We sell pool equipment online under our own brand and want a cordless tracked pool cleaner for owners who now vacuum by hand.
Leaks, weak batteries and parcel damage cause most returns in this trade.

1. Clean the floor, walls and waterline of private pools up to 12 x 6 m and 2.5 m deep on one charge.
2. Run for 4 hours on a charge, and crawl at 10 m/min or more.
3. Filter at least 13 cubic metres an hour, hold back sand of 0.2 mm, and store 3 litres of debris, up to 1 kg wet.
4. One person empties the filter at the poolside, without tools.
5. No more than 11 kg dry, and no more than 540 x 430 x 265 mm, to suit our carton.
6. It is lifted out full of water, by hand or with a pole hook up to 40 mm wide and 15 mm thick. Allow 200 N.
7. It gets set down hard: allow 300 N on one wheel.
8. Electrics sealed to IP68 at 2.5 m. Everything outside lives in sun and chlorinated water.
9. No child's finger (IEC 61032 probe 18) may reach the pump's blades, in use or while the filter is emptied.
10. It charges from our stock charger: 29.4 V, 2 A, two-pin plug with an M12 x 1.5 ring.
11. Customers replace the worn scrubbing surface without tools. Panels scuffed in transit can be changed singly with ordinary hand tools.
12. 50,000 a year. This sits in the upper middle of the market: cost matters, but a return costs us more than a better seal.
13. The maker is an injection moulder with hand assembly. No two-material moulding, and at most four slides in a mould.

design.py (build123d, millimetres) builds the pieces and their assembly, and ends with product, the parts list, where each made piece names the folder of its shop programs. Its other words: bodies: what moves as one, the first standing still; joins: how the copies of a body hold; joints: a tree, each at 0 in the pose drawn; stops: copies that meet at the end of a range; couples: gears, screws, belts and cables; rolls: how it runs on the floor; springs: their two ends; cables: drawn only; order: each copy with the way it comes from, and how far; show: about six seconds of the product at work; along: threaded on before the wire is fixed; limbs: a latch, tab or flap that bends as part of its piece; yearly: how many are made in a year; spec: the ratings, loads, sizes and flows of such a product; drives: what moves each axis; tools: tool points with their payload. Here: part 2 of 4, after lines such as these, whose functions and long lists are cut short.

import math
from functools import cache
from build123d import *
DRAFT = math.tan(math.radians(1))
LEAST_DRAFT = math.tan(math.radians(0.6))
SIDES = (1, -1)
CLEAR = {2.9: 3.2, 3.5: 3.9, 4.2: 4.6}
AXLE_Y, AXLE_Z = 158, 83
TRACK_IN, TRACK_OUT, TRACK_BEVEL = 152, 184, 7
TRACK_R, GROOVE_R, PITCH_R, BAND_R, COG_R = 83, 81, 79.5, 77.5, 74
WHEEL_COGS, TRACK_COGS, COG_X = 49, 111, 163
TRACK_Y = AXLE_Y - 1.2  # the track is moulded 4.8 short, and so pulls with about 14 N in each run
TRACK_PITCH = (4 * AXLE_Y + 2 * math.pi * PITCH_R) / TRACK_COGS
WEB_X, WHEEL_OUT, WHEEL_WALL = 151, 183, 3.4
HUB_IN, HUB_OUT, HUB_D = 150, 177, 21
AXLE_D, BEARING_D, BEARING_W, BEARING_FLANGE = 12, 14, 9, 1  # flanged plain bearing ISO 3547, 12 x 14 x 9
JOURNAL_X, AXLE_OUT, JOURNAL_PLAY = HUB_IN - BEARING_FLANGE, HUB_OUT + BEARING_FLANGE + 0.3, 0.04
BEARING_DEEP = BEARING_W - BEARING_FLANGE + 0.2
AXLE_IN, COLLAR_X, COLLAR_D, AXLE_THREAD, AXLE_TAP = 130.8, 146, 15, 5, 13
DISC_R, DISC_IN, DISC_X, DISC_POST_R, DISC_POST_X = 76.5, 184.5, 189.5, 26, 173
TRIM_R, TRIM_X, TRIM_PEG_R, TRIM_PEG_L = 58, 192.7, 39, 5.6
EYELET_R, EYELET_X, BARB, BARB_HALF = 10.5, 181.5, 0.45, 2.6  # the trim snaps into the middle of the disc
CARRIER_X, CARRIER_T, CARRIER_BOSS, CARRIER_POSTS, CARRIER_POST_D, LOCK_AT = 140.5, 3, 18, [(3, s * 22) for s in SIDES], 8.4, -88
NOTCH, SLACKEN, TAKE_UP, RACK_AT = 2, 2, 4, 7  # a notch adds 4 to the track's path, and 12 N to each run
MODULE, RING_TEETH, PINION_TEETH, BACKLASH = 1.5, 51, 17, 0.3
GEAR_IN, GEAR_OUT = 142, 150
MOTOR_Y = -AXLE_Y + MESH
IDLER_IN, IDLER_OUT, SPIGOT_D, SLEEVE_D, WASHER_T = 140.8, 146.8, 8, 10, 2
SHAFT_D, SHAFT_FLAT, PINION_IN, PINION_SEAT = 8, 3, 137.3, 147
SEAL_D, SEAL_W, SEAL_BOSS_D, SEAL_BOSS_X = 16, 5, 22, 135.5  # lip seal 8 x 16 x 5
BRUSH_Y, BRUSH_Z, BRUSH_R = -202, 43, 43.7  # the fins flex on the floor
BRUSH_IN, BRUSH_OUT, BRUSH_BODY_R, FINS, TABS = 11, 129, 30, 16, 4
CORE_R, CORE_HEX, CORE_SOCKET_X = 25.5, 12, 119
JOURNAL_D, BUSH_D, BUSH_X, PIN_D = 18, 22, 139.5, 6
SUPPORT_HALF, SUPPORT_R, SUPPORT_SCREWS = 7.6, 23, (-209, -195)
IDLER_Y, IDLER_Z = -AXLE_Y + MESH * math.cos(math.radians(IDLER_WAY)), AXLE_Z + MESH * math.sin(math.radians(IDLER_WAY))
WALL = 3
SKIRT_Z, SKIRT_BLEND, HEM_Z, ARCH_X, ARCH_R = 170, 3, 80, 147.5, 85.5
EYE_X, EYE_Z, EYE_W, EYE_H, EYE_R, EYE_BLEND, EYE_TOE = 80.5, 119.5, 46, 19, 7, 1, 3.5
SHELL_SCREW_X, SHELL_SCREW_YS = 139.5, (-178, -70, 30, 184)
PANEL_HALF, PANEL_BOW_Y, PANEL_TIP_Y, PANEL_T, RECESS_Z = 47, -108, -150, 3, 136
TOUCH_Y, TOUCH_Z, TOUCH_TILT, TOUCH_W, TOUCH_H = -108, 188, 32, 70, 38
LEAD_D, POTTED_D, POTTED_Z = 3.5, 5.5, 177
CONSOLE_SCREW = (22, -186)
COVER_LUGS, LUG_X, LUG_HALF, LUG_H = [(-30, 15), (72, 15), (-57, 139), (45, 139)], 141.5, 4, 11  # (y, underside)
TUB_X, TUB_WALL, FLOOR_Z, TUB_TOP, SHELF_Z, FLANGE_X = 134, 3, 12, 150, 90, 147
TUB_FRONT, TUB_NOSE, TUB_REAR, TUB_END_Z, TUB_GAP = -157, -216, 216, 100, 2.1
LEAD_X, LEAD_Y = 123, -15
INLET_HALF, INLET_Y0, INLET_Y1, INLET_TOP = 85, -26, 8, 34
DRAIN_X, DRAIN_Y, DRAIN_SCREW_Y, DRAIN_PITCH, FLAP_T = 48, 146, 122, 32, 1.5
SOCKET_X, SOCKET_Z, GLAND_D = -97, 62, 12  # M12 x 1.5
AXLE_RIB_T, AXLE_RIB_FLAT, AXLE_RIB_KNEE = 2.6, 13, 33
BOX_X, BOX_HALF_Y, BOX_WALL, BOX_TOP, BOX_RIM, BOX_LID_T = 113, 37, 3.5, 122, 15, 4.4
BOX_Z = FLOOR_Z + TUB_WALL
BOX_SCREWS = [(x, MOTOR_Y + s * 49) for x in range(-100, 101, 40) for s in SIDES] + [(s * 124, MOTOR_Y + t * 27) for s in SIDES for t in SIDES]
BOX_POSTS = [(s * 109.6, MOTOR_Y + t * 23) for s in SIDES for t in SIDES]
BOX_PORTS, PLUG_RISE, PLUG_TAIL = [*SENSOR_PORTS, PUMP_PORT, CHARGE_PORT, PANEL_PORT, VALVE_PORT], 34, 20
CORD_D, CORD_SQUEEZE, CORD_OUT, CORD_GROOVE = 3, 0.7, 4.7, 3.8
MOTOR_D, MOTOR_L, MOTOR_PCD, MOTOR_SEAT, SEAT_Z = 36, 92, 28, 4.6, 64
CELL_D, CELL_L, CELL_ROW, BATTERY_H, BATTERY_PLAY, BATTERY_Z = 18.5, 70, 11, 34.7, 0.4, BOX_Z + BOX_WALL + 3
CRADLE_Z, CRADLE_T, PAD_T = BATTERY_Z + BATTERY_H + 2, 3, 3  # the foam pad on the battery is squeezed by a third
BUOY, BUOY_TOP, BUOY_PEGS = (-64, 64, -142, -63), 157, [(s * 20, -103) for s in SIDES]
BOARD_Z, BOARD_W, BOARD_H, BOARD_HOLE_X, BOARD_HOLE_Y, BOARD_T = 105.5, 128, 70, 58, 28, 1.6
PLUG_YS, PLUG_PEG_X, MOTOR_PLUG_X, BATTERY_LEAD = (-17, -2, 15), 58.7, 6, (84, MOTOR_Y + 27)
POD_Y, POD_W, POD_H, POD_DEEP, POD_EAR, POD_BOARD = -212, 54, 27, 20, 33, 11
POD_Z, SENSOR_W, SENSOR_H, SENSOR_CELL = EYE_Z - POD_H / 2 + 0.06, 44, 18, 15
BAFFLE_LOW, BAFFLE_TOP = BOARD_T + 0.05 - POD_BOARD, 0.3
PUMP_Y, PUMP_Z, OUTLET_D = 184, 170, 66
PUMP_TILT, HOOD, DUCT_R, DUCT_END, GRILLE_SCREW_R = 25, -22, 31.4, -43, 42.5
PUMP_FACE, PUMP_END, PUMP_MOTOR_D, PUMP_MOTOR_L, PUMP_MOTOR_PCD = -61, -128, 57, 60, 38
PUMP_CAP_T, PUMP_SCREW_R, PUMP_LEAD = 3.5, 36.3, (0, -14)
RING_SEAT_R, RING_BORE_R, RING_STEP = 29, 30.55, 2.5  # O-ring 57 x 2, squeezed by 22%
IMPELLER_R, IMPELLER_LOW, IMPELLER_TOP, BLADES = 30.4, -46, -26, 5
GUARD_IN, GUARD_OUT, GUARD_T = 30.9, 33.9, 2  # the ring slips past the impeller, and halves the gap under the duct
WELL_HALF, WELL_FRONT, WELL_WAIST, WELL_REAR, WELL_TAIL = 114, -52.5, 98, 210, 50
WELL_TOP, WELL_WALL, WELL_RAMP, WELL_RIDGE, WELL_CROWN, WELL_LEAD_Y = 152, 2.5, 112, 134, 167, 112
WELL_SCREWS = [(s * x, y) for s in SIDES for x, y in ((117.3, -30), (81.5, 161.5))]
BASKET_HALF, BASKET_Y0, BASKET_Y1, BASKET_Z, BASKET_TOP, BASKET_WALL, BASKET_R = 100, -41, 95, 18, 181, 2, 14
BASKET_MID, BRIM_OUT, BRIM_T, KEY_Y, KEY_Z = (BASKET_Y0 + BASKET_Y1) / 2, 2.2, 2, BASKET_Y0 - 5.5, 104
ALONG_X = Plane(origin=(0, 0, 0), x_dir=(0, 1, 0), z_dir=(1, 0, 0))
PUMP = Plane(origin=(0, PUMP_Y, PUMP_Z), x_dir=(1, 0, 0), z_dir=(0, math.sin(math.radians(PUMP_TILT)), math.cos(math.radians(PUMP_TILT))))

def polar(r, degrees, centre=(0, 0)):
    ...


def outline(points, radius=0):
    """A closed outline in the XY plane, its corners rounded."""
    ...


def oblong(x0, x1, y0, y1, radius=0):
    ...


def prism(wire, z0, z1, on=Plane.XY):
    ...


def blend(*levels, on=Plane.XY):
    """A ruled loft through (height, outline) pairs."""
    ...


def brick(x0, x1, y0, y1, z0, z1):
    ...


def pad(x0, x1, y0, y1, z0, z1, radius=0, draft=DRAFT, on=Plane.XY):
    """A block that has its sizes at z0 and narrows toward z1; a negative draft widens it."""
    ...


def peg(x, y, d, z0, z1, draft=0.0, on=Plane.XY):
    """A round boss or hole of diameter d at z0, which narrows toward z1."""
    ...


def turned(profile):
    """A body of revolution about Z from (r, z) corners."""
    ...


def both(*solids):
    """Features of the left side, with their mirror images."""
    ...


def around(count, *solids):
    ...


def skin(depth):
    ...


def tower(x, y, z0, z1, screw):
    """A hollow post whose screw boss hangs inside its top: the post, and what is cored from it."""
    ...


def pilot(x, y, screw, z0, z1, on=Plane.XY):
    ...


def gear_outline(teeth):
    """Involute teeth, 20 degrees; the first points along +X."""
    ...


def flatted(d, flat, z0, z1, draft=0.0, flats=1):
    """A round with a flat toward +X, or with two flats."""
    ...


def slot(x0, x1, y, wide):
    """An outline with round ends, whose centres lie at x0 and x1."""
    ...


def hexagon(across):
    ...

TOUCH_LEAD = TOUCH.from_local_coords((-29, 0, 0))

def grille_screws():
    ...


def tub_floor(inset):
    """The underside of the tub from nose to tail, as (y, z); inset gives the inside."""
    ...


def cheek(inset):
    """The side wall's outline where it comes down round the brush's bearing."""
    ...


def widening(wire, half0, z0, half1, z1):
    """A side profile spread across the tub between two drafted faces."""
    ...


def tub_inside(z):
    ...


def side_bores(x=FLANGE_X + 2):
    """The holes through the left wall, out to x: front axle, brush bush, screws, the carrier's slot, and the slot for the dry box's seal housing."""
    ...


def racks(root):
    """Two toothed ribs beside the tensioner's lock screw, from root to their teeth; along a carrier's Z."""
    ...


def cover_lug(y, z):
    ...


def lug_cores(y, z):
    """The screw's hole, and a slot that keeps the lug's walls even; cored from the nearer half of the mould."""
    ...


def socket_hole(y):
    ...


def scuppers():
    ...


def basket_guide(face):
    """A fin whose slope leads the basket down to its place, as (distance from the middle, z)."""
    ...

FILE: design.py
def axle_ribs():
    """They tie the front axle's boss to the flange, to the cheek's lower edge and to the wall behind it, and drop to clear the wheel's gear ring."""
    hub, ring, foot, tail, half = COLLAR_X - 0.5, GEAR_IN - 0.5, TUB_X + 2, MOTOR_Y - 14, AXLE_RIB_T / 2
    low, high = BRUSH_Z - 22, TUB_TOP - 2
    upright = outline([(TUB_X, low), (foot, low), (ring, AXLE_Z - AXLE_RIB_KNEE), (hub, AXLE_Z - AXLE_RIB_FLAT), (hub, AXLE_Z + AXLE_RIB_FLAT),
                       (ring, AXLE_Z + AXLE_RIB_KNEE), (ring, high), (TUB_X, high)])
    lying = outline([(TUB_X, -AXLE_Y), (hub, -AXLE_Y), (hub, AXLE_RIB_FLAT - AXLE_Y), (foot, tail), (TUB_X, tail)])
    return [prism(upright, 0, 300, Plane.XZ) & pad(-AXLE_Y - half, half - AXLE_Y, low, high, TUB_X, COLLAR_X, on=ALONG_X),
            prism(lying, 0, 300) & pad(-AXLE_Y - 1, tail, AXLE_Z - half, AXLE_Z + half, TUB_X, COLLAR_X, on=ALONG_X)]


def make_chassis():
    """Outside the filter well the tub floods freely, and empties through its scuppers when the robot is lifted."""
    floor, shelf = FLOOR_Z + TUB_WALL, SHELF_Z + TUB_WALL
    under = tub_floor(0)
    bay = outline([(-240, 0), (-240, SHELF_Z), *under[2:5], (TUB_FRONT + 1.2, 0)])
    towers = [tower(s * CONSOLE_SCREW[0], CONSOLE_SCREW[1], SHELF_Z - 8, RECESS_Z - WALL, 4.2) for s in SIDES]
    drain_screws = [(s * DRAIN_X + t * DRAIN_PITCH / 2, DRAIN_SCREW_Y) for s in SIDES for t in SIDES]
    boss = lambda y, z, d, x: peg(y, z, d, TUB_X, x, DRAFT, ALONG_X)
    with BuildPart() as tub:
        add(prism(outline(under), -TUB_X, TUB_X, ALONG_X))
        add(both(prism(cheek(0), TUB_X - 6, TUB_X, ALONG_X)))
        add(widening(outline(tub_floor(TUB_WALL)), tub_inside(0), 0, tub_inside(220), 220), mode=Mode.SUBTRACT)
        add(both(pad(TUB_X, 200, -300, 300, TUB_TOP, 220, draft=-LEAST_DRAFT)), mode=Mode.SUBTRACT)
        add(brick(-140, 140, -260, 260, HEM_Z - 2, 230) - skin(WALL + TUB_GAP), mode=Mode.SUBTRACT)
        # inside: inlet spigot, guides for the basket, stops that locate dry box and well, ribs at the rear axles, cable forks, posts and bosses
        spigot = lambda out: oblong(-INLET_HALF - out, INLET_HALF + out, INLET_Y0 - out, INLET_Y1 + out, 4 + out)
        add(blend((floor, spigot(2.5)), (INLET_TOP - 3, spigot(2.2)), (INLET_TOP, spigot(0.8))))
        add(both(prism(basket_guide(BASKET_HALF - 1.8), -200, 200, Plane.XZ) & pad(0, 200, BASKET_MID - 1.3, BASKET_MID + 1.3, floor, 46),
                 prism(basket_guide(BASKET_Y1 - 1.8), 0, 200, ALONG_X) & pad(78.7, 81.3, 0, 200, floor, 46),
                 (prism(basket_guide(-BASKET_Y0 - 1.8), 0, 200, ALONG_X) & pad(68.7, 71.3, 0, 200, floor, 46)).mirror(Plane.XZ)))
        add(both(pad(35, 45, WELL_FRONT - 0.2, WELL_FRONT - 3.2, floor, floor + 4, draft=10 * DRAFT),
                 *(pad(WELL_HALF + 0.2, WELL_HALF + 3.2, y - 5, y + 5, floor, floor + 4, draft=10 * DRAFT) for y in (0, 80))))
        near, far = BOX_WALL - 0.1, BOX_WALL + 2.9
        add(both(*(pad(75, 85, MOTOR_Y + s * (BOX_HALF_Y + near), MOTOR_Y + s * (BOX_HALF_Y + far), floor, floor + 4, draft=10 * DRAFT) for s in SIDES),
                 pad(BOX_X + near, BOX_X + far, MOTOR_Y - 5, MOTOR_Y + 5, floor, floor + 4, draft=10 * DRAFT)))
        add(both(*(pad(TUB_X - 17, TUB_X - 0.5, AXLE_Y + u - 1.8, AXLE_Y + u + 1.8, floor, AXLE_Z + 35, draft=LEAST_DRAFT) for u in (-17, 19))))
        add(pad(1 - TUB_X, TUB_X - 1, TUB_NOSE, TUB_NOSE + 2.2, shelf, TUB_END_Z))
        add(both(*(pad(LEAD_X + s * 2, LEAD_X + s * 4, y - 3, y + 3, floor, floor + 7) for s in SIDES for y in (20, 60))))
        add([post for post, _ in towers])
        # when the robot hangs by the console's rim, the rim's foot bears on these ribs
        add(both(pad(CONSOLE_SCREW[0] - 1.8, CONSOLE_SCREW[0] + 1.8, CONSOLE_SCREW[1] - 21, CONSOLE_SCREW[1] - 6.5, shelf - 1, RECESS_Z - WALL - 1.02, draft=LEAST_DRAFT)))
        add([peg(x, y, 7, shelf, POD_Z, DRAFT) for x, y in sensor_screws()] + [peg(x, y, 7, floor, floor + 10, DRAFT) for x, y in drain_screws])
        add(widening(bay, TUB_X - 2.8, 0, TUB_X - 2.8 - 100 * LEAST_DRAFT, 100), mode=Mode.SUBTRACT)
        add([cut for _, cuts in towers for cut in cuts], mode=Mode.SUBTRACT)
        add(pad(-INLET_HALF, INLET_HALF, INLET_Y0, INLET_Y1, FLOOR_Z - 1, INLET_TOP + 1, 4), mode=Mode.SUBTRACT)
        add([pilot(x, y, 2.9, POD_Z, shelf) for x, y in sensor_screws()] + [pilot(x, y, 2.9, FLOOR_Z, floor + 8) for x, y in drain_screws], mode=Mode.SUBTRACT)
        add(both(*(prism(oblong(DRAIN_X + u - 5, DRAIN_X + u + 5, DRAIN_Y - 14, DRAIN_Y + 14, 3), FLOOR_Z, floor) for u in (-14, 0, 14))), mode=Mode.SUBTRACT)
        add(scuppers(), mode=Mode.SUBTRACT)
        add([peg(x, y, CLEAR[4.2], FLOOR_Z, floor) for x, y in BOX_POSTS + WELL_SCREWS] + [peg(0, y, CLEAR[3.5], SHELF_Z, shelf) for y in SUPPORT_SCREWS], mode=Mode.SUBTRACT)
        add(socket_hole(TUB_REAR + 3), mode=Mode.SUBTRACT)
        # outside: the flange that carries the shell, the guard round the brush gears, bosses, the tensioner's posts and racks, lugs for the covers
        guard = blend((TUB_X, cheek(0)), (FLANGE_X, cheek(0.2)), on=ALONG_X) - blend((TUB_X, cheek(2.6)), (FLANGE_X, cheek(2.3)), on=ALONG_X)
        add(both(guard & pad(-240, BRUSH_Y + 12, 0, HEM_Z - 5, TUB_X, FLANGE_X, on=ALONG_X)))
        runs = ((-190, MOTOR_Y - 17), (MOTOR_Y + 17, 190))  # the dry box lifts out with its pinions
        add(both(*(blend((TUB_X, oblong(y0, y1, TUB_TOP - 3.2, TUB_TOP)), (FLANGE_X, oblong(y0 + 0.3, y1 - 0.3, TUB_TOP - 3, TUB_TOP)), on=ALONG_X) for y0, y1 in runs)))
        add(both(boss(-AXLE_Y, AXLE_Z, 20, COLLAR_X), boss(BRUSH_Y, BRUSH_Z, BUSH_D + 5.5, BUSH_X), boss(IDLER_Y, IDLER_Z, SLEEVE_D + 2, IDLER_IN),
                 peg(IDLER_Y, IDLER_Z, SPIGOT_D - 0.02, IDLER_IN, IDLER_OUT - 0.3, LEAST_DRAFT, ALONG_X), *axle_ribs()))
        add(both(*(boss(AXLE_Y + u, AXLE_Z + v, CARRIER_POST_D + 0.2, CARRIER_X + CARRIER_T + 0.1) for u, v in CARRIER_POSTS),
                 boss(AXLE_Y + LOCK_AT, AXLE_Z, CARRIER_POST_D + 0.2, CARRIER_X - 0.2), *(side(1, AXLE_Y, AXLE_Z) * rack for rack in racks(TUB_X))))
        add(both(*(cover_lug(y, z) for y, z in COVER_LUGS)))
        add(both(*(core for y, z in COVER_LUGS for core in lug_cores(y, z))), mode=Mode.SUBTRACT)
        add(both(*side_bores()), mode=Mode.SUBTRACT)
        add([peg(s * SHELL_SCREW_X, y, CLEAR[4.2], TUB_TOP - 4, TUB_TOP) for s in SIDES for y in SHELL_SCREW_YS], mode=Mode.SUBTRACT)
    return tub.part


def well_plan(inset, z):
    inset += (z - BOX_Z) * LEAST_DRAFT
    taper = math.atan2(WELL_HALF - WELL_TAIL, WELL_REAR - WELL_WAIST)
    half = [(WELL_HALF - inset, WELL_FRONT + inset), (WELL_HALF - inset, WELL_WAIST - inset * math.tan(taper / 2)),
            (WELL_TAIL - inset * math.tan(math.pi / 4 - taper / 2), WELL_REAR - inset)]
    return outline(half + [(-x, y) for x, y in half[::-1]], 18 - inset)


def well_body(inset):
    """A flat roof over the basket, and a hood that lies square to the pump's axis."""
    hood = lambda y: PUMP_Z + (HOOD - inset - (y - PUMP_Y) * PUMP.z_dir.Y) / PUMP.z_dir.Z
    ramp, ridge = WELL_RAMP + inset / 3, WELL_RIDGE + inset / 10
    roof = outline([(-80, -inset), (-80, WELL_TOP - inset), (ramp, WELL_TOP - inset), (ridge, hood(ridge)), (230, hood(230)), (230, -inset)])
    return blend(*((z, well_plan(inset, z)) for z in (5 - inset, WELL_CROWN - inset))) & prism(roof, -150, 150, ALONG_X)


def well_openings(grow=0.0):
    """For the basket and its key, the duct, and the grille's screws."""
    mouth = lambda out: basket_plan(-out - grow, WELL_TOP)
    middle = lambda x, y: PUMP.from_local_coords((x, y, HOOD - WELL_WALL / 2))
    r = DUCT_R + 3.1 + grow
    duct = Wire.make_ellipse(r, r * PUMP.z_dir.Z + WELL_WALL / 2 * PUMP.z_dir.Y, Plane((0, middle(0, 0).Y, 0)))
    return [blend((WELL_TOP - WELL_WALL - 1, mouth(0.45)), (WELL_TOP - 0.5, mouth(0.5)), (WELL_TOP + 1, mouth(1.5))),
            brick(-2 - grow, 2 + grow, KEY_Y - 0.6 - grow, BASKET_Y0 + 2, WELL_TOP - WELL_WALL - 1, WELL_TOP + 1), prism(duct, 125, 175),
            *(peg(p.X, p.Y, 4.6 + 2 * grow, p.Z - 5, p.Z + 5) for p in (middle(x, y) for x, y in grille_screws()))]


def make_filter_well():
    with BuildPart() as well:
        add(well_body(0))
        add([peg(x, y, 8.6, BOX_Z, BOX_Z + 17, DRAFT) for x, y in WELL_SCREWS])
        add(well_body(WELL_WALL), mode=Mode.SUBTRACT)
        add(prism(outline(tub_floor(TUB_WALL)), -150, 150, ALONG_X), mode=Mode.INTERSECT)  # its foot stands on the tub's floor all round
        add([*well_openings(), *(pilot(x, y, 4.2, BOX_Z, BOX_Z + 14.5) for x, y in WELL_SCREWS)], mode=Mode.SUBTRACT)
        add(pad(90, WELL_HALF, WELL_LEAD_Y - 2.2, WELL_LEAD_Y + 2.2, BOX_Z, BOX_Z + 4.3), mode=Mode.SUBTRACT)  # for the pump's lead
    return well.part


DRAIN_FLAP = (-25, 25, -6, DRAIN_Y - DRAIN_SCREW_Y + 20)


def make_drain_flap():
    with BuildPart() as flap:
        with BuildSketch():
            add(Face(oblong(*DRAIN_FLAP, 4)))
            with GridLocations(DRAIN_PITCH, 0, 2, 1):
                Circle(CLEAR[2.9] / 2, mode=Mode.SUBTRACT)
        extrude(amount=FLAP_T)
    return flap.part


def make_flap_strip():
    with BuildPart() as strip:
        with BuildSketch():
            RectangleRounded(DRAIN_FLAP[1] - DRAIN_FLAP[0], 10, 3)
            with GridLocations(DRAIN_PITCH, 0, 2, 1):
                Circle(CLEAR[2.9] / 2, mode=Mode.SUBTRACT)
        extrude(amount=2)
    return strip.part


# ---------------------------------------------------------------- tracks and wheels


def track_point(s, r):
    """The point at radius r that lies s along the track's pitch line, from the top of one wheel."""
    run, bend = 2 * AXLE_Y, math.pi * PITCH_R
    way, s = (1, -1)[int(s // (run + bend)) % 2], s % (run + bend)
    y, z = ((s / AXLE_Y - 1) * TRACK_Y, r) if s <= run else polar(r, 90 - math.degrees((s - run) / PITCH_R), (TRACK_Y, 0))
    return (way * y, way * z)


def stadium(r):
    with BuildSketch() as sketch:
        SlotCenterToCenter(2 * TRACK_Y, 2 * r)
    return sketch.face().outer_wire()


def make_track():
    bar = lambda k, corners: outline([track_point(k * TRACK_PITCH + u, r) for u, r in corners])
    cog = lambda k, slim: bar(k, [(-2.6 + slim, BAND_R + 0.6), (2.6 - slim, BAND_R + 0.6), (1.6 - slim, COG_R + slim), (-1.6 + slim, COG_R + slim)])
    groove = lambda k: bar(k + 0.5, [(-0.8, GROOVE_R), (0.8, GROOVE_R), (1.6, TRACK_R + 1), (-1.6, TRACK_R + 1)])
    with BuildPart() as track:
        add(blend((TRACK_IN, stadium(TRACK_R - 1.5)), (TRACK_IN + 2, stadium(TRACK_R)), (TRACK_OUT - TRACK_BEVEL, stadium(TRACK_R)), (TRACK_OUT, stadium(GROOVE_R - 1))))
        add(prism(stadium(BAND_R), TRACK_IN, TRACK_OUT), mode=Mode.SUBTRACT)
        add([prism(groove(k), TRACK_IN, TRACK_OUT) for k in range(TRACK_COGS)], mode=Mode.SUBTRACT)
        add([blend((COG_X + 0.5, cog(k, 0)), (TRACK_OUT, cog(k, 0.25))) for k in range(TRACK_COGS)])
    return track.part


def cogged(slim):
    """The wheel's toothed band; a gap lies on +X."""
    step = 360 / WHEEL_COGS
    corners = [(COG_R - 0.4, 1.35), (BAND_R - 0.3, 2.1), (BAND_R - 0.3, step - 2.1), (COG_R - 0.4, step - 1.35)]
    return outline([polar(r - slim, k * step + a + math.copysign(0.7 * slim, step / 2 - a)) for k in range(WHEEL_COGS) for r, a in corners])


def wheel(driven):
    web, rim = WEB_X + WHEEL_WALL, COG_R - 2.4
    with BuildPart() as part:
        add(turned([(0, WEB_X), (BAND_R - 0.5, WEB_X), (BAND_R, WEB_X + 0.5), (BAND_R - 0.12, COG_X), (0, COG_X)]))
        add(blend((COG_X, cogged(0)), (WHEEL_OUT, cogged(0.25))))
        add(turned([(0, web), (rim - 0.5, web), (rim, WHEEL_OUT), (0, WHEEL_OUT)]), mode=Mode.SUBTRACT)
        # the inboard face is grooved under the smooth band, to keep the walls even
        add(turned([(rim + 1.4, WEB_X), (rim + 1.7, COG_X - 2), (rim + 3.2, COG_X - 2), (rim + 3.5, WEB_X)]), mode=Mode.SUBTRACT)
        add(turned([(0, HUB_IN), (HUB_D / 2, HUB_IN), (HUB_D / 2 + 0.1, web), (HUB_D / 2 - 0.2, HUB_OUT), (0, HUB_OUT)]))
        add([rib.rotate(Axis.Z, 30) for rib in around(6, pad(HUB_D / 2 - 1, rim + 0.6, -1.2, 1.2, web, HUB_OUT - 2, draft=LEAST_DRAFT))])
        add(around(3, peg(DISC_POST_R, 0, 13, web, DISC_POST_X, DRAFT)))
        add(around(3, peg(DISC_POST_R, 0, 8.4, WEB_X, DISC_POST_X - 3, DRAFT), peg(DISC_POST_R, 0, CLEAR[3.5], WEB_X, DISC_POST_X)), mode=Mode.SUBTRACT)
        seat, land, deep = BEARING_D / 2 - 0.025, AXLE_D / 2 + 0.4, BEARING_DEEP
        add(turned([(0, HUB_IN), (seat + 0.5, HUB_IN), (seat, HUB_IN + 0.5), (seat, HUB_IN + deep), (land, HUB_IN + deep), (land + 0.2, HUB_OUT - deep),
                    (seat, HUB_OUT - deep), (seat, HUB_OUT - 0.5), (seat + 0.5, HUB_OUT), (0, HUB_OUT)]), mode=Mode.SUBTRACT)
        if driven:
            root = MODULE * (RING_TEETH / 2 - 1.25)
            with BuildSketch(Plane.XY.offset(WEB_X - 8)):
                add(gear_outline(RING_TEETH))
            extrude(amount=8)
            add(peg(0, 0, 2 * root - 5, WEB_X - 8, WEB_X, DRAFT) - peg(0, 0, HUB_D + 0.2, HUB_IN, WEB_X), mode=Mode.SUBTRACT)
            add(peg(0, 0, 2 * seat, HUB_IN - 1, WEB_X + 1), mode=Mode.SUBTRACT)
    return part.part


def make_front_wheel():
    return wheel(True)


def make_rear_wheel():
    return wheel(False)


def make_axle():
    """Stub axle, tapped M5 at both ends."""
    shank, journal, end = AXLE_D / 2, (AXLE_D - JOURNAL_PLAY) / 2, AXLE_OUT
    with BuildPart() as axle:
        with BuildSketch(Plane.XZ):
            Polygon((0, AXLE_IN), (shank - 0.65, AXLE_IN), (shank - 0.15, AXLE_IN + 0.5), (shank, COLLAR_X), (COLLAR_D / 2, COLLAR_X), (COLLAR_D / 2, JOURNAL_X),
                    (journal, JOURNAL_X), (journal, end - 0.5), (journal - 0.5, end), (0, end), align=None)
        revolve(axis=Axis.Z)
        drill = AXLE_THREAD / 2 - 0.4
        for face, way in ((AXLE_IN, 1), (end, -1)):
            hole = [(0, 0), (AXLE_THREAD / 2, 0), (AXLE_THREAD / 2, AXLE_TAP), (drill, AXLE_TAP), (drill, AXLE_TAP + 2.5), (0, AXLE_TAP + 2.5 + 0.6 * drill)]
            add(turned([(r, face + way * d) for r, d in hole]), mode=Mode.SUBTRACT)
    return axle.part


def carrier_slots(grow=0.0):
    """For the two posts, and for the lock screw."""
    places = [*((u, v, CARRIER_POST_D + 0.3) for u, v in CARRIER_POSTS), (LOCK_AT, 0, CLEAR[4.2])]
    return [prism(slot(u - TAKE_UP, u + SLACKEN, v, wide + grow), CARRIER_X, CARRIER_X + CARRIER_T) for u, v, wide in places]


def make_axle_carrier():
    """Slides under the washers of two posts. With the side cover off and its lock screw eased, it is pushed back notch by notch
    until the track is taut."""
    def plan(inset):
        half = [(LOCK_AT - 13 + inset, inset - 13), (-14 + inset / 2, inset - 33), (16 - inset, inset - 33)]
        return outline(half + [(x, -y) for x, y in half[::-1]], 6 - inset)

    top, foot = CARRIER_X + CARRIER_T, tub_inside(AXLE_Z - 7)
    skirt = blend((TUB_X, plan(0.15)), (CARRIER_X, plan(0))) - blend((TUB_X, plan(2.3)), (CARRIER_X, plan(2.45)))
    with BuildPart() as carrier:
        add([prism(plan(0), CARRIER_X, top), skirt & pad(-55, 30, -50, 50, CARRIER_X, TUB_X)])
        add(racks(CARRIER_X + 0.5))
        add([peg(0, 0, CARRIER_BOSS + 0.2, CARRIER_X, foot, LEAST_DRAFT), peg(0, 0, CARRIER_BOSS + 0.2, CARRIER_X, COLLAR_X, LEAST_DRAFT)])
        add([pad(-55, -8, -1.1, 1.1, CARRIER_X, TUB_X), pad(8, 15, -1.1, 1.1, CARRIER_X, TUB_X)])
        add([*carrier_slots(), peg(0, 0, AXLE_D + 0.08, COLLAR_X, foot, LEAST_DRAFT)], mode=Mode.SUBTRACT)
    return carrier.part


def make_wheel_disc():
    with BuildPart() as disc:
        with BuildSketch(Plane.XZ):
            with BuildLine():
                Polyline((TRIM_R + 1, DISC_X), (EYELET_R + 0.9, DISC_X), (EYELET_R + 0.1, DISC_X - 0.8), (EYELET_R, EYELET_X), (EYELET_R + 1.6, EYELET_X),
                         (EYELET_R + 1.8, DISC_X - 2.4), (TRIM_R, DISC_X - 2.4), (DISC_R - 5, DISC_IN), (DISC_R, DISC_IN),
                         (DISC_R - 0.02, DISC_IN + 1.2), (DISC_R - 4.5, DISC_IN + 2.9))
                TangentArc((TRIM_R + 1, DISC_X), (DISC_R - 4.5, DISC_IN + 2.9), tangent=(1, 0))
            make_face()
        revolve(axis=Axis.Z)
        add(around(3, peg(DISC_POST_R, 0, 7.4, DISC_X - 2, DISC_POST_X, DRAFT)))
        add(around(3, pilot(DISC_POST_R, 0, 3.5, DISC_POST_X, DISC_X - 2)), mode=Mode.SUBTRACT)
        add(around(5, peg(TRIM_PEG_R, 0, 6.4, DISC_X - 2, DISC_X - 6, DRAFT)))
        add(around(5, peg(TRIM_PEG_R, 0, 3.35, DISC_X, DISC_X - 6, LEAST_DRAFT)), mode=Mode.SUBTRACT)
    return disc.part


def petals(inset):
    """The five-petal trim's outline and one of its windows."""
    turn = lambda p, k: Vector(p).rotate(Axis.Z, -72 * k)
    r = TRIM_R - inset
    petal = [(9 + inset, 39.5 - inset), (9 + inset, math.sqrt(r * r - (9 + inset) ** 2) + 0.6), polar(r + 0.6, 69), polar(r + 0.6, 58), (41.5 - inset, math.sqrt(r * r - (41.5 - inset) ** 2))]
    r = TRIM_R - 6 + inset
    near, far = 14.5 - inset, 36 + inset
    window = [(near, -2.6 - 1.4 * inset), (far, 4.4 - 0.7 * inset), (far, math.sqrt(r * r - far * far)), polar(r + 0.3, 60), (near, math.sqrt(r * r - near * near))]
    return outline([turn(p, k) for k in range(5) for p in petal], 2), outline(window, 1.6)


def trim_hooks():
    """Two hooks, which catch behind the disc's eyelet."""
    r, catch = EYELET_R - 0.05, EYELET_X - 0.1
    hook = [(r - 1.45, DISC_X), (r, DISC_X), (r, catch), (EYELET_R + BARB, catch - 0.25), (EYELET_R + BARB, catch - 0.7), (r - 0.15, catch - 2.3), (r - 1.3, catch - 2.3)]
    return (turned(hook) & pad(-BARB_HALF, BARB_HALF, -20, 20, DISC_X, catch - 3)).solids()


def make_left_trim():
    (edge, window), (top_edge, top_window) = petals(-0.3), petals(0.7)
    with BuildPart() as trim:
        add(blend((DISC_X, edge), (TRIM_X, top_edge)))
        add(around(5, blend((DISC_X, window), (TRIM_X, top_window))), mode=Mode.SUBTRACT)
        add(peg(0, 0, 16, TRIM_X, TRIM_X - 1.2, 1), mode=Mode.SUBTRACT)
        add(around(5, turned([(0, DISC_X), (1.57, DISC_X), (1.52, DISC_X - TRIM_PEG_L + 0.6), (1.2, DISC_X - TRIM_PEG_L), (0, DISC_X - TRIM_PEG_L)]).translate((TRIM_PEG_R, 0, 0))))
        add(trim_hooks())
    return trim.part


def make_right_trim():
    with BuildPart() as trim:
        add(make_left_trim())
        mirror(about=Plane.XZ, mode=Mode.REPLACE)
    return trim.part


# ---------------------------------------------------------------- small gears


def small_gear(hub_d):
    """17 teeth on a rim, with a web in the middle."""
    with BuildPart() as gear:
        with BuildSketch(Plane.XY.offset(GEAR_IN)):
            add(gear_outline(PINION_TEETH))
        extrude(amount=8)
        for face, way in ((GEAR_IN, 1), (GEAR_OUT, -1)) if hub_d else ():
            add(turned([(hub_d / 2, face), (hub_d / 2 + 0.15, face + 2.5 * way), (8.45, face + 2.5 * way), (8.6, face)]), mode=Mode.SUBTRACT)
    return gear.part


def make_pinion():
    """Slips on to the shaft's two flats, and is held by a screw and washer that lie sunk in its face."""
    with BuildPart() as pinion:
        add(small_gear(13))
        add(peg(0, 0, 13, GEAR_IN, PINION_IN, DRAFT))
        add(flatted(SHAFT_D + 0.08, SHAFT_FLAT + 0.04, PINION_IN, PINION_SEAT, flats=2), mode=Mode.SUBTRACT)  # 8 mm shaft, 6 across its flats
        add(flatted(SHAFT_D + 0.68, SHAFT_FLAT + 0.34, PINION_IN, PINION_IN + 2, 0.15, 2), mode=Mode.SUBTRACT)  # lead-in
        add(peg(0, 0, 9.6, GEAR_OUT, PINION_SEAT, 2 * DRAFT), mode=Mode.SUBTRACT)
    return pinion.part


def make_shaft_bush():
    """Pressed into the seal housing, it keeps the seals in and carries the shaft close by the pinion."""
    inner, flange, bore, seat = BOX_X + MOTOR_SEAT + 2 * SEAL_W + 0.4, SEAL_BOSS_X + 1.5, SHAFT_D / 2 + 0.05, SEAL_D / 2 + 0.045
    with BuildPart() as bush:
        with BuildSketch(Plane.XZ):
            Polygon((bore + 0.5, inner), (seat - 0.5, inner), (seat, inner + 0.5), (seat, SEAL_BOSS_X), (seat + 2, SEAL_BOSS_X), (seat + 2, flange),
                    (bore, flange), (bore, inner + 0.5), align=None)
        revolve(axis=Axis.Z)
    return bush.part


def make_idler():
    """Runs on a stainless sleeve over a spigot of the chassis; the washer and screw that keep it on lie sunk in its face."""
    low, high = IDLER_IN + 0.15, IDLER_OUT - 0.15
    with BuildPart() as idler:
        add(small_gear(0))
        add(peg(0, 0, 14, GEAR_IN, low, DRAFT))
        add(turned([(7, GEAR_IN), (7.15, GEAR_IN + 1.8), (8.45, GEAR_IN + 1.8), (8.6, GEAR_IN)]), mode=Mode.SUBTRACT)
        add([peg(0, 0, 17.2, GEAR_OUT, high, 2 * DRAFT), peg(0, 0, SLEEVE_D + 0.25, low, high, -LEAST_DRAFT)], mode=Mode.SUBTRACT)
    return idler.part

def make_brush_gear():
    shoulder = BRUSH_OUT
    with BuildPart() as gear:
        add(small_gear(0))
        add(peg(0, 0, JOURNAL_D, GEAR_IN, shoulder, LEAST_DRAFT))
        add(blend((CORE_SOCKET_X, hexagon(CORE_HEX - 0.4)), (shoulder, hexagon(CORE_HEX - 0.15))))
        add(turned([(0, CORE_SOCKET_X), (CLEAR[3.5] / 2, CORE_SOCKET_X), (CLEAR[3.5] / 2, CORE_SOCKET_X + 3), (3.8, CORE_SOCKET_X + 3), (4, shoulder + 2.5),
                    (6, shoulder + 2.5), (6.2, GEAR_IN + 2), (7.8, GEAR_IN + 3), (8, GEAR_OUT), (0, GEAR_OUT)]), mode=Mode.SUBTRACT)
    return gear.part


def make_brush_bush():
    """Its flange lies captive between the chassis and the brush gear."""
    bore, seat = JOURNAL_D / 2 + 0.16, BUSH_D / 2 + 0.055
    with BuildPart() as bush:
        with BuildSketch(Plane.XZ):
            Polygon((bore - 9.1 * LEAST_DRAFT, BUSH_X - 7.5), (seat - 0.5, BUSH_X - 7.5), (seat - 7 * LEAST_DRAFT, BUSH_X - 7), (seat, BUSH_X), (seat + 1.4, BUSH_X), (seat + 1.4, BUSH_X + 2),
                    (bore + 0.4, BUSH_X + 2), (bore, BUSH_X + 1.6), align=None)
        revolve(axis=Axis.Z)
    return bush.part


# ---------------------------------------------------------------- brush


def core_r(x):
    return CORE_R - (x - BRUSH_IN) * LEAST_DRAFT


def brush_keys(end):
    """Four tapering ribs along the core, by which it turns the sleeve."""
    key = lambda x, half: (x, oblong(core_r(x) - 1, core_r(x) + 1.2, -half, half))
    return around(4, blend(key(BRUSH_IN + 0.5, 2.2), key(end, 0.9)).rotate(Axis.Z, 45))


def vents(z0, z1, d=5):
    """Three holes in each end of a brush core let it flood and drain."""
    return around(3, peg(*polar(15.5, 60), d, z0, z1))


def make_brush_core():
    """A tube, with a hexagon socket in its outer end."""
    start, end = BRUSH_IN + 0.5, BRUSH_OUT
    with BuildPart() as core:
        with BuildSketch(Plane.XZ):
            Polygon((core_r(start), start), (core_r(end - 1), end - 1), (core_r(end) - 1, end), (0, end), (0, CORE_SOCKET_X - 16), (3.5, CORE_SOCKET_X - 16),
                    (3.7, CORE_SOCKET_X - 2.5), (8.8, CORE_SOCKET_X - 2.5), (9, end - 2.6), (core_r(end - 2.6) - 2.5, end - 2.6), (core_r(start) - 2.5, start), align=None)
        revolve(axis=Axis.Z)
        add(blend((CORE_SOCKET_X, hexagon(CORE_HEX - 0.2)), (end, hexagon(CORE_HEX + 0.05))), mode=Mode.SUBTRACT)
        add([pilot(0, 0, 3.5, CORE_SOCKET_X, CORE_SOCKET_X - 14), *vents(end - 3, end)], mode=Mode.SUBTRACT)
        add(brush_keys(BRUSH_OUT - 1))
    return core.part


def make_brush_cap():
    """Plugs the core's inner end, captive between core and support, and runs on the centre pin."""
    face, start, plug = SUPPORT_HALF + 0.4, BRUSH_IN + 0.5, core_r(BRUSH_IN + 0.5) - 2.455
    with BuildPart() as cap:
        with BuildSketch(Plane.XZ):
            Polygon((PIN_D / 2 + 0.12, face), (7, face), (7.5, face + 0.8), (CORE_R - 0.1, face + 0.8), (CORE_R, start), (plug, start), (plug - 6 * LEAST_DRAFT, start + 6), (plug - 0.5, start + 7),
                    (plug - 1.9, start + 7), (plug - 2.1, start), (5.8, start), (5.5, start + 11), (PIN_D / 2 + 0.27, start + 11), align=None)
        revolve(axis=Axis.Z)
        add(vents(face, start + 1), mode=Mode.SUBTRACT)
    return cap.part


def seam_tabs():
    return [BRUSH_IN + (BRUSH_OUT - BRUSH_IN) * (k + 0.5) / TABS for k in range(TABS)]


def brush_seam():
    """The slit between the sleeve's two edges, round the T-shaped tabs of one of them."""
    def edge(g):
        half = [(g - 7.3, 5.5 + g), (-1.5 - g, 5.5 + g), (-1.5 - g, 10 + g), (5 + g, 10 + g)]
        return [(g - 7.3, BRUSH_IN - 4), *((u, x + s * v) for x in seam_tabs() for s in (-1, 1) for u, v in half[::-s]), (g - 7.3, BRUSH_OUT + 4)]
    face = Face(outline(edge(0.5) + edge(-0.5)[::-1]))
    return prism(face.fillet_2d(1.5, face.vertices().filter_by_position(Axis.Y, BRUSH_IN, BRUSH_OUT)).outer_wire(), CORE_R - 5, BRUSH_R, ALONG_X)


def make_brush_sleeve():
    """Fifteen tapering fins, and a seam in the place of the sixteenth. Its four tabs unbutton, and a worn sleeve unwraps with the roller in place.
    Moulded curled."""
    fin = outline([polar(BRUSH_BODY_R - 1, -3.6), polar(BRUSH_R, -0.8), polar(BRUSH_R, 0.8), polar(BRUSH_BODY_R - 1, 3.6)])
    with BuildPart() as sleeve:
        add(peg(0, 0, 2 * BRUSH_BODY_R, BRUSH_IN + 0.5, BRUSH_OUT))
        add(around(FINS, prism(fin, BRUSH_IN + 0.5, BRUSH_OUT))[1:])
        for x in seam_tabs():
            add(blend((BRUSH_BODY_R - 1, oblong(-0.8, 4.3, x - 9.3, x + 9.3, 1.8)), (BRUSH_BODY_R + 1.2, oblong(-0.3, 3.8, x - 8.3, x + 8.3, 1.5)), on=ALONG_X))
        add(peg(0, 0, 2 * CORE_R - 1.2, BRUSH_IN, BRUSH_OUT + 1, LEAST_DRAFT), mode=Mode.SUBTRACT)
        add(brush_keys(BRUSH_OUT + 1), mode=Mode.SUBTRACT)
        add(brush_seam(), mode=Mode.SUBTRACT)
    return sleeve.part


def make_brush_support():
    def plan(inset):
        r = SUPPORT_R - inset
        front, rear = (BRUSH_Y - r, BRUSH_Z), (BRUSH_Y + r, BRUSH_Z)
        top = Wire.make_polygon([rear, (BRUSH_Y + 17 - inset, SHELF_Z - inset), (BRUSH_Y - 18 + inset, SHELF_Z - inset), front], close=False)
        return Wire([Edge.make_three_point_arc(front, (BRUSH_Y, BRUSH_Z - r), rear), *top.edges()])

    with BuildPart() as support:
        add(blend((-SUPPORT_HALF, plan(0.1)), (0, plan(0)), (SUPPORT_HALF, plan(0.1)), on=ALONG_X))
        add(both(blend((1.3, plan(2.6)), (SUPPORT_HALF, plan(2.45)), on=ALONG_X)), mode=Mode.SUBTRACT)
        add(both(peg(BRUSH_Y, BRUSH_Z, 12.5, 0, SUPPORT_HALF, DRAFT, ALONG_X)))
        add([peg(0, y, 7.5, SHELF_Z - 1, SHELF_Z - 17) for y in SUPPORT_SCREWS])
        add([pilot(0, y, 3.5, SHELF_Z, SHELF_Z - 15) for y in SUPPORT_SCREWS], mode=Mode.SUBTRACT)
        add(both(peg(BRUSH_Y, BRUSH_Z, PIN_D - 0.15, 0, SUPPORT_HALF, -LEAST_DRAFT, ALONG_X)), mode=Mode.SUBTRACT)
    return support.part


# ---------------------------------------------------------------- dry box


def box_plan(out):
    return oblong(-BOX_X - out, BOX_X + out, MOTOR_Y - BOX_HALF_Y - out, MOTOR_Y + BOX_HALF_Y + out, 7 + out)


def box_rim():
    return oblong(-BOX_X - BOX_RIM, BOX_X + BOX_RIM, MOTOR_Y - BOX_HALF_Y - BOX_RIM - 2, MOTOR_Y + BOX_HALF_Y + BOX_RIM + 2, 14)


def motor_holes(circle=MOTOR_PCD):
    return [polar(circle / 2, 45 + 90 * k) for k in range(4)]


def shaft_bore(face, seat, end, stock=0.0):
    """The bore for a motor's pilot and, from the seat to the end, the 16 H8 housing of DIN 3760 for two lip seals.
    stock: what the mould leaves to be bored out."""
    r = SEAL_D / 2
    return turned([(0, face), (6.03, face), (6.1, seat), (r - stock, seat), (r - stock / 3, end - 0.9 - stock), (r + 0.35, end), (0, end)])


def gearhead_pad():
    return pad(BOX_X - 1.1, BOX_X + 3, MOTOR_Y - 15, MOTOR_Y + 15, BOX_Z + BOX_WALL, AXLE_Z + 14, draft=LEAST_DRAFT)


def gearhead_holes(stock=0.0):
    face, seat = BOX_X - 1, BOX_X + MOTOR_SEAT
    return [ALONG_X * (Pos(MOTOR_Y, AXLE_Z) * shaft_bore(face, seat, SEAL_BOSS_X, stock)), *(peg(MOTOR_Y + u, AXLE_Z + v, 3.15, face, seat, -LEAST_DRAFT, ALONG_X) for u, v in motor_holes())]


def dry_box(stock):
    floor, rim = BOX_Z + BOX_WALL, BOX_TOP - BOX_WALL
    spread, seat = (BOX_TOP - BOX_Z) * LEAST_DRAFT, BOX_X + MOTOR_SEAT
    with BuildPart() as box:
        add(blend((BOX_Z, box_plan(BOX_WALL - 0.2)), (BOX_TOP, box_plan(BOX_WALL - 0.2 + spread))))
        add([prism(box_rim(), rim + 0.5, BOX_TOP), blend((rim, box_plan(2)), (rim + 0.5, box_rim()))])
        add(blend((rim - 3, box_plan(3.5)), (rim - 1.5, box_plan(CORD_OUT + 3.6)), (rim + 1, box_plan(CORD_OUT + 3.9))))
        add([peg(x, y, 7.4, rim + 1, rim - 11, DRAFT) for x, y in BOX_SCREWS])
        deep = BOX_TOP - CORD_D + CORD_SQUEEZE
        add(prism(box_plan(CORD_OUT + CORD_GROOVE / 2), deep, BOX_TOP) - prism(box_plan(CORD_OUT - CORD_GROOVE / 2), deep, BOX_TOP), mode=Mode.SUBTRACT)
        add(blend((floor, box_plan(0.02)), (BOX_TOP, box_plan(spread))), mode=Mode.SUBTRACT)
        add([pilot(x, y, 3.5, BOX_TOP, rim - 9.5) for x, y in BOX_SCREWS], mode=Mode.SUBTRACT)
        # posts for the cradle above and the chassis screws below
        add([pad(x - math.copysign(4.2, x), x + math.copysign(6.4, x), y - 4, y + 4, floor, CRADLE_Z, 3, LEAST_DRAFT) for x, y in BOX_POSTS])
        add([cut for x, y in BOX_POSTS for cut in (pilot(x, y, 4.2, BOX_Z, BOX_Z + 19), pilot(x, y, 3.5, CRADLE_Z, BOX_Z + 22))], mode=Mode.SUBTRACT)
        # ribs that lift the battery off the floor, and ribs that locate it
        add([pad(-CELL_D * CELL_ROW / 2, CELL_D * CELL_ROW / 2, MOTOR_Y + s * 20 - 1.2, MOTOR_Y + s * 20 + 1.2, floor, BATTERY_Z) for s in SIDES])
        add(both(*(pad(59, 61, MOTOR_Y + s * (CELL_L / 2 + BATTERY_PLAY), MOTOR_Y + s * (BOX_HALF_Y + 1.5), floor, floor + 16, draft=LEAST_DRAFT) for s in SIDES),
                 pad(CELL_D * CELL_ROW / 2 + BATTERY_PLAY, BOX_X + 1.5, MOTOR_Y - 1.2, MOTOR_Y + 1.2, floor, floor + 16, draft=LEAST_DRAFT)))
        # milled seats for the gearheads, and outside them the housings of two lip seals 8 x 16 x 5 and a bush
        add(both(gearhead_pad() - brick(0, BOX_X, MOTOR_Y - 20, MOTOR_Y + 20, SEAT_Z, BOX_TOP)))
        add(both(peg(MOTOR_Y, AXLE_Z, MOTOR_PCD + 8, BOX_X + 2, seat, DRAFT, ALONG_X), peg(MOTOR_Y, AXLE_Z, SEAL_BOSS_D, seat, SEAL_BOSS_X, LEAST_DRAFT, ALONG_X)))
        add(both(*gearhead_holes(stock)), mode=Mode.SUBTRACT)
    return box.part


def make_dry_box():
    return dry_box(0)


def make_box_lid():
    top = BOX_TOP + BOX_LID_T
    with BuildPart() as lid:
        add(prism(box_rim(), BOX_TOP, top))
        add(blend((BOX_TOP - 2, box_plan(0.2)), (BOX_TOP - 1, box_plan(0.85)), (BOX_TOP, box_plan(0.9))))  # pilot
        add(blend((BOX_TOP - 2, box_plan(-1)), (top - 3, box_plan(-1.1))), mode=Mode.SUBTRACT)
        add([pad(x - 1.2, x + 1.2, MOTOR_Y - BOX_HALF_Y - 8, MOTOR_Y + BOX_HALF_Y + 8, top, top + 3) for x in (-40, 0, 40)])
        add([peg(x, y, 5.6, top, top + 22, DRAFT) for x, y in BUOY_PEGS])
        add([peg(x, y, CLEAR[3.5], BOX_TOP, top) for x, y in BOX_SCREWS] + [peg(x, y, GLAND_D + 0.3, BOX_TOP, top) for x, y in BOX_PORTS], mode=Mode.SUBTRACT)
    return lid.part


def make_buoy():
    """Closed-cell foam on the box's lid. With it the flooded robot weighs about 9 N, and sinks tracks down."""
    low = BOX_TOP + BOX_LID_T + 3
    with BuildPart() as block:
        add(pad(*BUOY, low, BUOY_TOP, 8, 1.5 * DRAFT))
        add([peg(x, y, 4.4, low, BUOY_TOP, -LEAST_DRAFT) for x, y in BUOY_PEGS], mode=Mode.SUBTRACT)
    return block.part


def board_holes():
    return [(s * BOARD_HOLE_X, t * BOARD_HOLE_Y) for s in SIDES for t in SIDES]


def make_cradle():
    """Holds the battery down, and carries the motors' tails and the main board."""
    top = CRADLE_Z + CRADLE_T
    towers = [tower(x, MOTOR_Y + y, top - 1, BOARD_Z, 2.9) for x, y in board_holes()]
    with BuildPart() as cradle:
        add(prism(box_plan(0), CRADLE_Z, top))
        add(both(brick(BOX_X - 1.2, BOX_X, MOTOR_Y - 15.3, MOTOR_Y + 15.3, CRADLE_Z, top)), mode=Mode.SUBTRACT)
        add([post for post, _ in towers])
        add(both(pad(32, 35, MOTOR_Y - 16, MOTOR_Y + 16, top, AXLE_Z - 9)))
        add(peg(MOTOR_Y, AXLE_Z, MOTOR_D + 0.3, -40, 40, on=ALONG_X), mode=Mode.SUBTRACT)
        add([cut for _, cuts in towers for cut in cuts], mode=Mode.SUBTRACT)
        add([peg(x, y, CLEAR[3.5], CRADLE_Z, top) for x, y in BOX_POSTS], mode=Mode.SUBTRACT)
        add(peg(*BATTERY_LEAD, 14, CRADLE_Z, top), mode=Mode.SUBTRACT)
    return cradle.part


def make_main_board():
    with BuildPart() as board:
        with BuildSketch():
            Rectangle(BOARD_W, BOARD_H)
            with Locations(*board_holes()):
                Circle(1.6, mode=Mode.SUBTRACT)
            with Locations(*((PLUG_PEG_X, PLUG_YS[1] + s * 2.35) for s in SIDES), *((s * PLUG_PEG_X, PLUG_YS[2]) for s in SIDES)):
                Circle(1.5, mode=Mode.SUBTRACT)  # pegs of the Micro-Fit sockets
        extrude(amount=BOARD_T)
    return board.part


def make_touch_board():
    with BuildPart() as board:
        with BuildSketch():
            Rectangle(TOUCH_W, TOUCH_H)
            with Locations((TOUCH_LEAD.X, 0)):
                Circle(3, mode=Mode.SUBTRACT)
        extrude(amount=BOARD_T)
    return board.part


# ---------------------------------------------------------------- sensor pods; their Z points forward, from the pod's mouth


def make_sensor_board():
    with BuildPart() as board:
        with BuildSketch():
            Rectangle(SENSOR_W, SENSOR_H)
        extrude(amount=BOARD_T)
    return board.part


def make_sensor_pod():
    w, h = POD_W / 2, POD_H / 2
    with BuildPart() as pod:
        add([pad(-w, w, -h, h, 0, -POD_DEEP, 4), pad(-POD_EAR - 5, POD_EAR + 5, -h, 2.6 - h, 0, -13, draft=LEAST_DRAFT)])
        add(pad(2 - w, w - 2, 2 - h, h - 2, 0, 2 - POD_DEEP, 2), mode=Mode.SUBTRACT)
        add(both(pad(15, 17, 1 - h, h - 1, 1 - POD_DEEP, -POD_BOARD)))  # the board is bonded on these
        slot = Wire([Edge.make_three_point_arc((POD_EAR - 1.6, -8), (POD_EAR, -6.4), (POD_EAR + 1.6, -8)),
                     *Wire.make_polygon([(POD_EAR + 1.6, -8), (POD_EAR + 1.7, -15), (POD_EAR - 1.7, -15), (POD_EAR - 1.6, -8)], close=False).edges()])
        add(both(prism(slot, h - 3, h + 1, Plane.XZ)), mode=Mode.SUBTRACT)
        add(peg(0, 0, 4.4, -POD_DEEP, 3 - POD_DEEP), mode=Mode.SUBTRACT)
    return pod.part


def make_sensor_potting():
    """Resin between the pod's ribs, which seals and grips the lead."""
    floor = 2.02 - POD_DEEP
    with BuildPart() as resin:
        add([brick(-14.98, 14.98, 2.34 - POD_H / 2, POD_H / 2 - 2.34, floor, floor + 5), peg(0, 0, 4.36, -POD_DEEP, floor)])
        add(peg(0, 0, LEAD_D, -POD_DEEP, 0), mode=Mode.SUBTRACT)
    return resin.part


def sensor_screws():
    return [tuple((pod_place(s) * Pos(t * POD_EAR, 0, -8)).position)[:2] for s in SIDES for t in SIDES]


def make_light_baffle():
    """Black rubber, pressed between board and window: emitter and receiver each look out of a cell of their own."""
    w, h, low, high = SENSOR_W / 2, SENSOR_H / 2, BAFFLE_LOW, BAFFLE_TOP
    cells = ((1.3 - w, -SENSOR_CELL / 2 - 1.5), (-SENSOR_CELL / 2, SENSOR_CELL / 2), (SENSOR_CELL / 2 + 1.5, w - 1.3))
    with BuildPart() as baffle:
        add(pad(-w - 0.5, w + 0.5, -h - 0.5, h + 0.5, low, high, 1.5, LEAST_DRAFT))
        add([pad(x0, x1, 1.1 - h, h - 1.1, low, high, 0.8, LEAST_DRAFT) for x0, x1 in cells], mode=Mode.SUBTRACT)
    return baffle.part


def make_sensor_window():
    w, h, u, v = POD_W / 2, POD_H / 2, EYE_W / 2, EYE_H / 2
    with BuildPart() as window:
        add(prism(oblong(-w, w, -h, h, 4), 0.05, 2))
        add(pad(-u - 1.8, u + 1.8, -v - 1.8, v + 1.8, 2, 10, EYE_R + 1.8))
        add(pad(-u, u, -v, v, 10, 2, EYE_R), mode=Mode.SUBTRACT)
        add(Pos(0, 0, 6.8) * Rot(-9, 0, 0) * brick(-40, 40, -30, 30, 0, 10), mode=Mode.SUBTRACT)  # the collar follows the nose
        add(pad(2.15 - w, w - 2.15, 2.15 - h, h - 2.15, 0.05, -2, 2) - brick(3.6 - w, w - 3.6, 3.6 - h, h - 3.6, -3, 0.05))
    return window.part


# ---------------------------------------------------------------- pump, along its own Z


def pump_screws():
    return [polar(PUMP_SCREW_R, 90 + 120 * k) for k in range(3)]


POD_R, VANE_TOP, BOSS_LOW = PUMP_MOTOR_D / 2 + 3.9, HOOD - WELL_WALL, HOOD - WELL_WALL - 14
POD_NOSE, POD_SEAL_END = PUMP_FACE + 3, PUMP_FACE + 2 * SEAL_W + 4.2
VANE_BACK = [(GRILLE_SCREW_R - 2.5, BOSS_LOW), (GRILLE_SCREW_R - 4, BOSS_LOW), (POD_R + 1.6, PUMP_END)]


def vanes(profile):
    vane = prism(outline(profile), -3, 3, Plane.XZ) & pad(0, 80, -2.4, 2.4, PUMP_END, VANE_TOP, draft=LEAST_DRAFT)
    return around(4, vane.rotate(Axis.Z, 45))


def pump_housing(stock):
    """The motor's sealed pod. It hangs from the well's hood by four vanes, which centre the duct."""
    nose, bore, ring = POD_NOSE, PUMP_MOTOR_D / 2 + 0.1, PUMP_END + RING_STEP + 2.8
    mouth, end = bore + (PUMP_FACE - ring) * LEAST_DRAFT, POD_SEAL_END
    vane = [(POD_R - 4, nose - 1), (DUCT_R + 2.75, DUCT_END - 3), (DUCT_R + 2.95, VANE_TOP - 1), (DUCT_R + 3.9, VANE_TOP), (VANE_BACK[0][0], VANE_TOP), *VANE_BACK,
            (POD_R, PUMP_END), (POD_R - 1.5, PUMP_END + 12), (POD_R - 1.5, nose - 4)]
    with BuildPart() as housing:
        with BuildSketch(Plane.XZ):
            # the O-ring enters its bore over a lead-in of 20 degrees, whose mouth is wider than the ring
            Polygon((RING_BORE_R + 0.8, PUMP_END), (POD_R + 1.4, PUMP_END), (POD_R + 1.3, PUMP_END + 6), (POD_R, PUMP_END + 10), (POD_R - 0.65, nose - 3), (POD_R - 3.6, nose),
                    (SEAL_BOSS_D / 2, nose), (SEAL_BOSS_D / 2 - 0.2, end), (0, end), (0, PUMP_FACE), (bore - 0.5, PUMP_FACE), (bore, PUMP_FACE - 0.5), (mouth, ring),
                    (RING_BORE_R - 0.03, ring), (RING_BORE_R, PUMP_END + 2.2), align=None)
        revolve(axis=Axis.Z)
        add(shaft_bore(PUMP_FACE, nose, end, stock), mode=Mode.SUBTRACT)
        add(vanes(vane))
        add([peg(x, y, 6.6, PUMP_END, PUMP_END + 13, DRAFT) for x, y in pump_screws()] + [peg(x, y, 7.8, BOSS_LOW, VANE_TOP, DRAFT) for x, y in grille_screws()])
        add([pad(POD_R - 1, PUMP_SCREW_R, -1.2, 1.2, PUMP_END + 6, PUMP_END + 12).rotate(Axis.Z, 90 + 120 * k) for k in range(3)])
        add(pad(-1.2, 1.2, PUMP_SCREW_R + 2, PUMP_SCREW_R + 3.5, PUMP_END, PUMP_END + 2.6))  # a flat land for the gate
        add([pilot(x, y, 2.9, PUMP_END, PUMP_END + 11) for x, y in pump_screws()] + [pilot(x, y, 3.5, VANE_TOP, BOSS_LOW + 1.6) for x, y in grille_screws()], mode=Mode.SUBTRACT)
        add([peg(x, y, 4.2, PUMP_FACE, nose) for x, y in motor_holes(PUMP_MOTOR_PCD)], mode=Mode.SUBTRACT)
    return housing.part


def make_pump_housing():
    return pump_housing(0)


def make_impeller_guard():
    """Keeps a child's finger from the impeller while the basket is out. It lies on the housing's four vanes, and its posts reach up to the duct, which holds it down."""
    mid = (DUCT_END + POD_NOSE) / 2
    low, high = mid - GUARD_T / 2, mid + GUARD_T / 2
    post = pad(GUARD_IN + 0.5, GUARD_OUT - 0.2, -2.8, 2.8, mid, DUCT_END - 0.02, draft=LEAST_DRAFT)
    under = outline([(POD_R - 4, POD_NOSE - 1), (DUCT_R + 2.75, DUCT_END - 3), (DUCT_R + 2.75, POD_NOSE - 1)])  # the vane's sloping edge
    notch = prism(under, -3, 3, Plane.XZ) & pad(0, 60, -1.85, 1.85, POD_NOSE - 1, DUCT_END, draft=LEAST_DRAFT)
    with BuildPart() as guard:
        add(turned([(GUARD_IN, low), (GUARD_OUT, low), (GUARD_OUT - 0.02, high), (GUARD_IN + 0.02, high)]))
        add(around(4, post.rotate(Axis.Z, 45)))
        add(around(4, notch.rotate(Axis.Z, 45)), mode=Mode.SUBTRACT)
    return guard.part


def make_pump_cap():
    """Shuts the pod; a step of its spigot carries the O-ring past the lead-in."""
    low, step, tip = PUMP_END - PUMP_CAP_T, PUMP_END + RING_STEP, PUMP_END + 6.5
    with BuildPart() as cap:
        with BuildSketch(Plane.XY.offset(low)):
            Circle(POD_R + 1.4)
            with Locations(*pump_screws()):
                Circle(3.6)
        extrude(amount=PUMP_CAP_T)
        add(turned([(RING_BORE_R - 0.1, PUMP_END), (RING_BORE_R - 0.15, step), (RING_SEAT_R, step), (RING_SEAT_R - 0.03, tip - 1), (RING_SEAT_R - 0.6, tip),
                    (RING_SEAT_R - 2, tip), (RING_SEAT_R - 2.15, PUMP_END)]))
        add([peg(x, y, CLEAR[2.9], low, PUMP_END) for x, y in pump_screws()] + [peg(*PUMP_LEAD, GLAND_D + 0.35, low, PUMP_END, DRAFT)], mode=Mode.SUBTRACT)
    return cap.part


def blade(low=None):
    """A twisted blade from the hub to past its tip; with low, all that lies under its middle.
    It is left-handed: turning anticlockwise as seen from the outlet, it pumps outward and tightens its nut."""
    def section(r, half, rise):
        mid, t = IMPELLER_TOP - 9, 1.3 * math.hypot(1, rise / half)
        y, z = half - 0.8, rise * (1 - 0.8 / half)
        corners = [(-half, mid - rise), (-y, mid - z - t), (y, mid + z - t), (half, mid + rise), (y, mid + z + t), (-y, mid - z + t)]
        if low:
            corners = [(-half, low), (half, low), (half, mid + rise), (-half, mid - rise)]
        return Wire.make_polygon([(r, -y, z) for y, z in corners])
    return Solid.make_loft([section(6.5, 3.8, 5), section(IMPELLER_R + 1, 15, 4)], ruled=True)


def make_impeller():
    with BuildPart() as impeller:
        add(around(BLADES, blade()))
        add(peg(0, 0, 2 * IMPELLER_R, IMPELLER_LOW, IMPELLER_TOP), mode=Mode.INTERSECT)
        add(peg(0, 0, 15.6, IMPELLER_LOW, IMPELLER_TOP, LEAST_DRAFT))
        add(around(BLADES, blade(IMPELLER_LOW) & peg(0, 0, 15.9, IMPELLER_LOW, IMPELLER_TOP, -LEAST_DRAFT)))  # under each blade the hub is drafted the other way
        add(flatted(SHAFT_D + 0.4, SHAFT_FLAT + 0.2, IMPELLER_LOW, IMPELLER_TOP - 3, LEAST_DRAFT), mode=Mode.SUBTRACT)  # 8 mm D-shaft
        add(peg(0, 0, 5.3, IMPELLER_LOW, IMPELLER_TOP), mode=Mode.SUBTRACT)
    return impeller.part


# ---------------------------------------------------------------- filter basket


def basket_plan(inset, z):
    inset += (BASKET_TOP - z) * DRAFT
    return oblong(inset - BASKET_HALF, BASKET_HALF - inset, BASKET_Y0 + inset, BASKET_Y1 - inset, BASKET_R - inset)


def basket_body(inset, z0, z1):
    return blend((z0, basket_plan(inset, z0)), (z1, basket_plan(inset, z1)))


def basket_windows():
    """Two rows of panes: those of the front and back, and those of the sides."""
    rows = ((32, 86), (92, WELL_TOP - 6))
    across = [prism(oblong(x - 18.5, x + 18.5, *row, 3), -160, 160, Plane.XZ) for x in (-63, -21, 21, 63) for row in rows]
    return across, [prism(oblong(BASKET_MID + y - 24, BASKET_MID + y + 24, *row, 3), -160, 160, ALONG_X) for y in (-27, 27) for row in rows]


CHIMNEY = (-INLET_HALF - 2.7, INLET_HALF + 2.7, INLET_Y0 - 2.7, INLET_Y1 + 2.7)
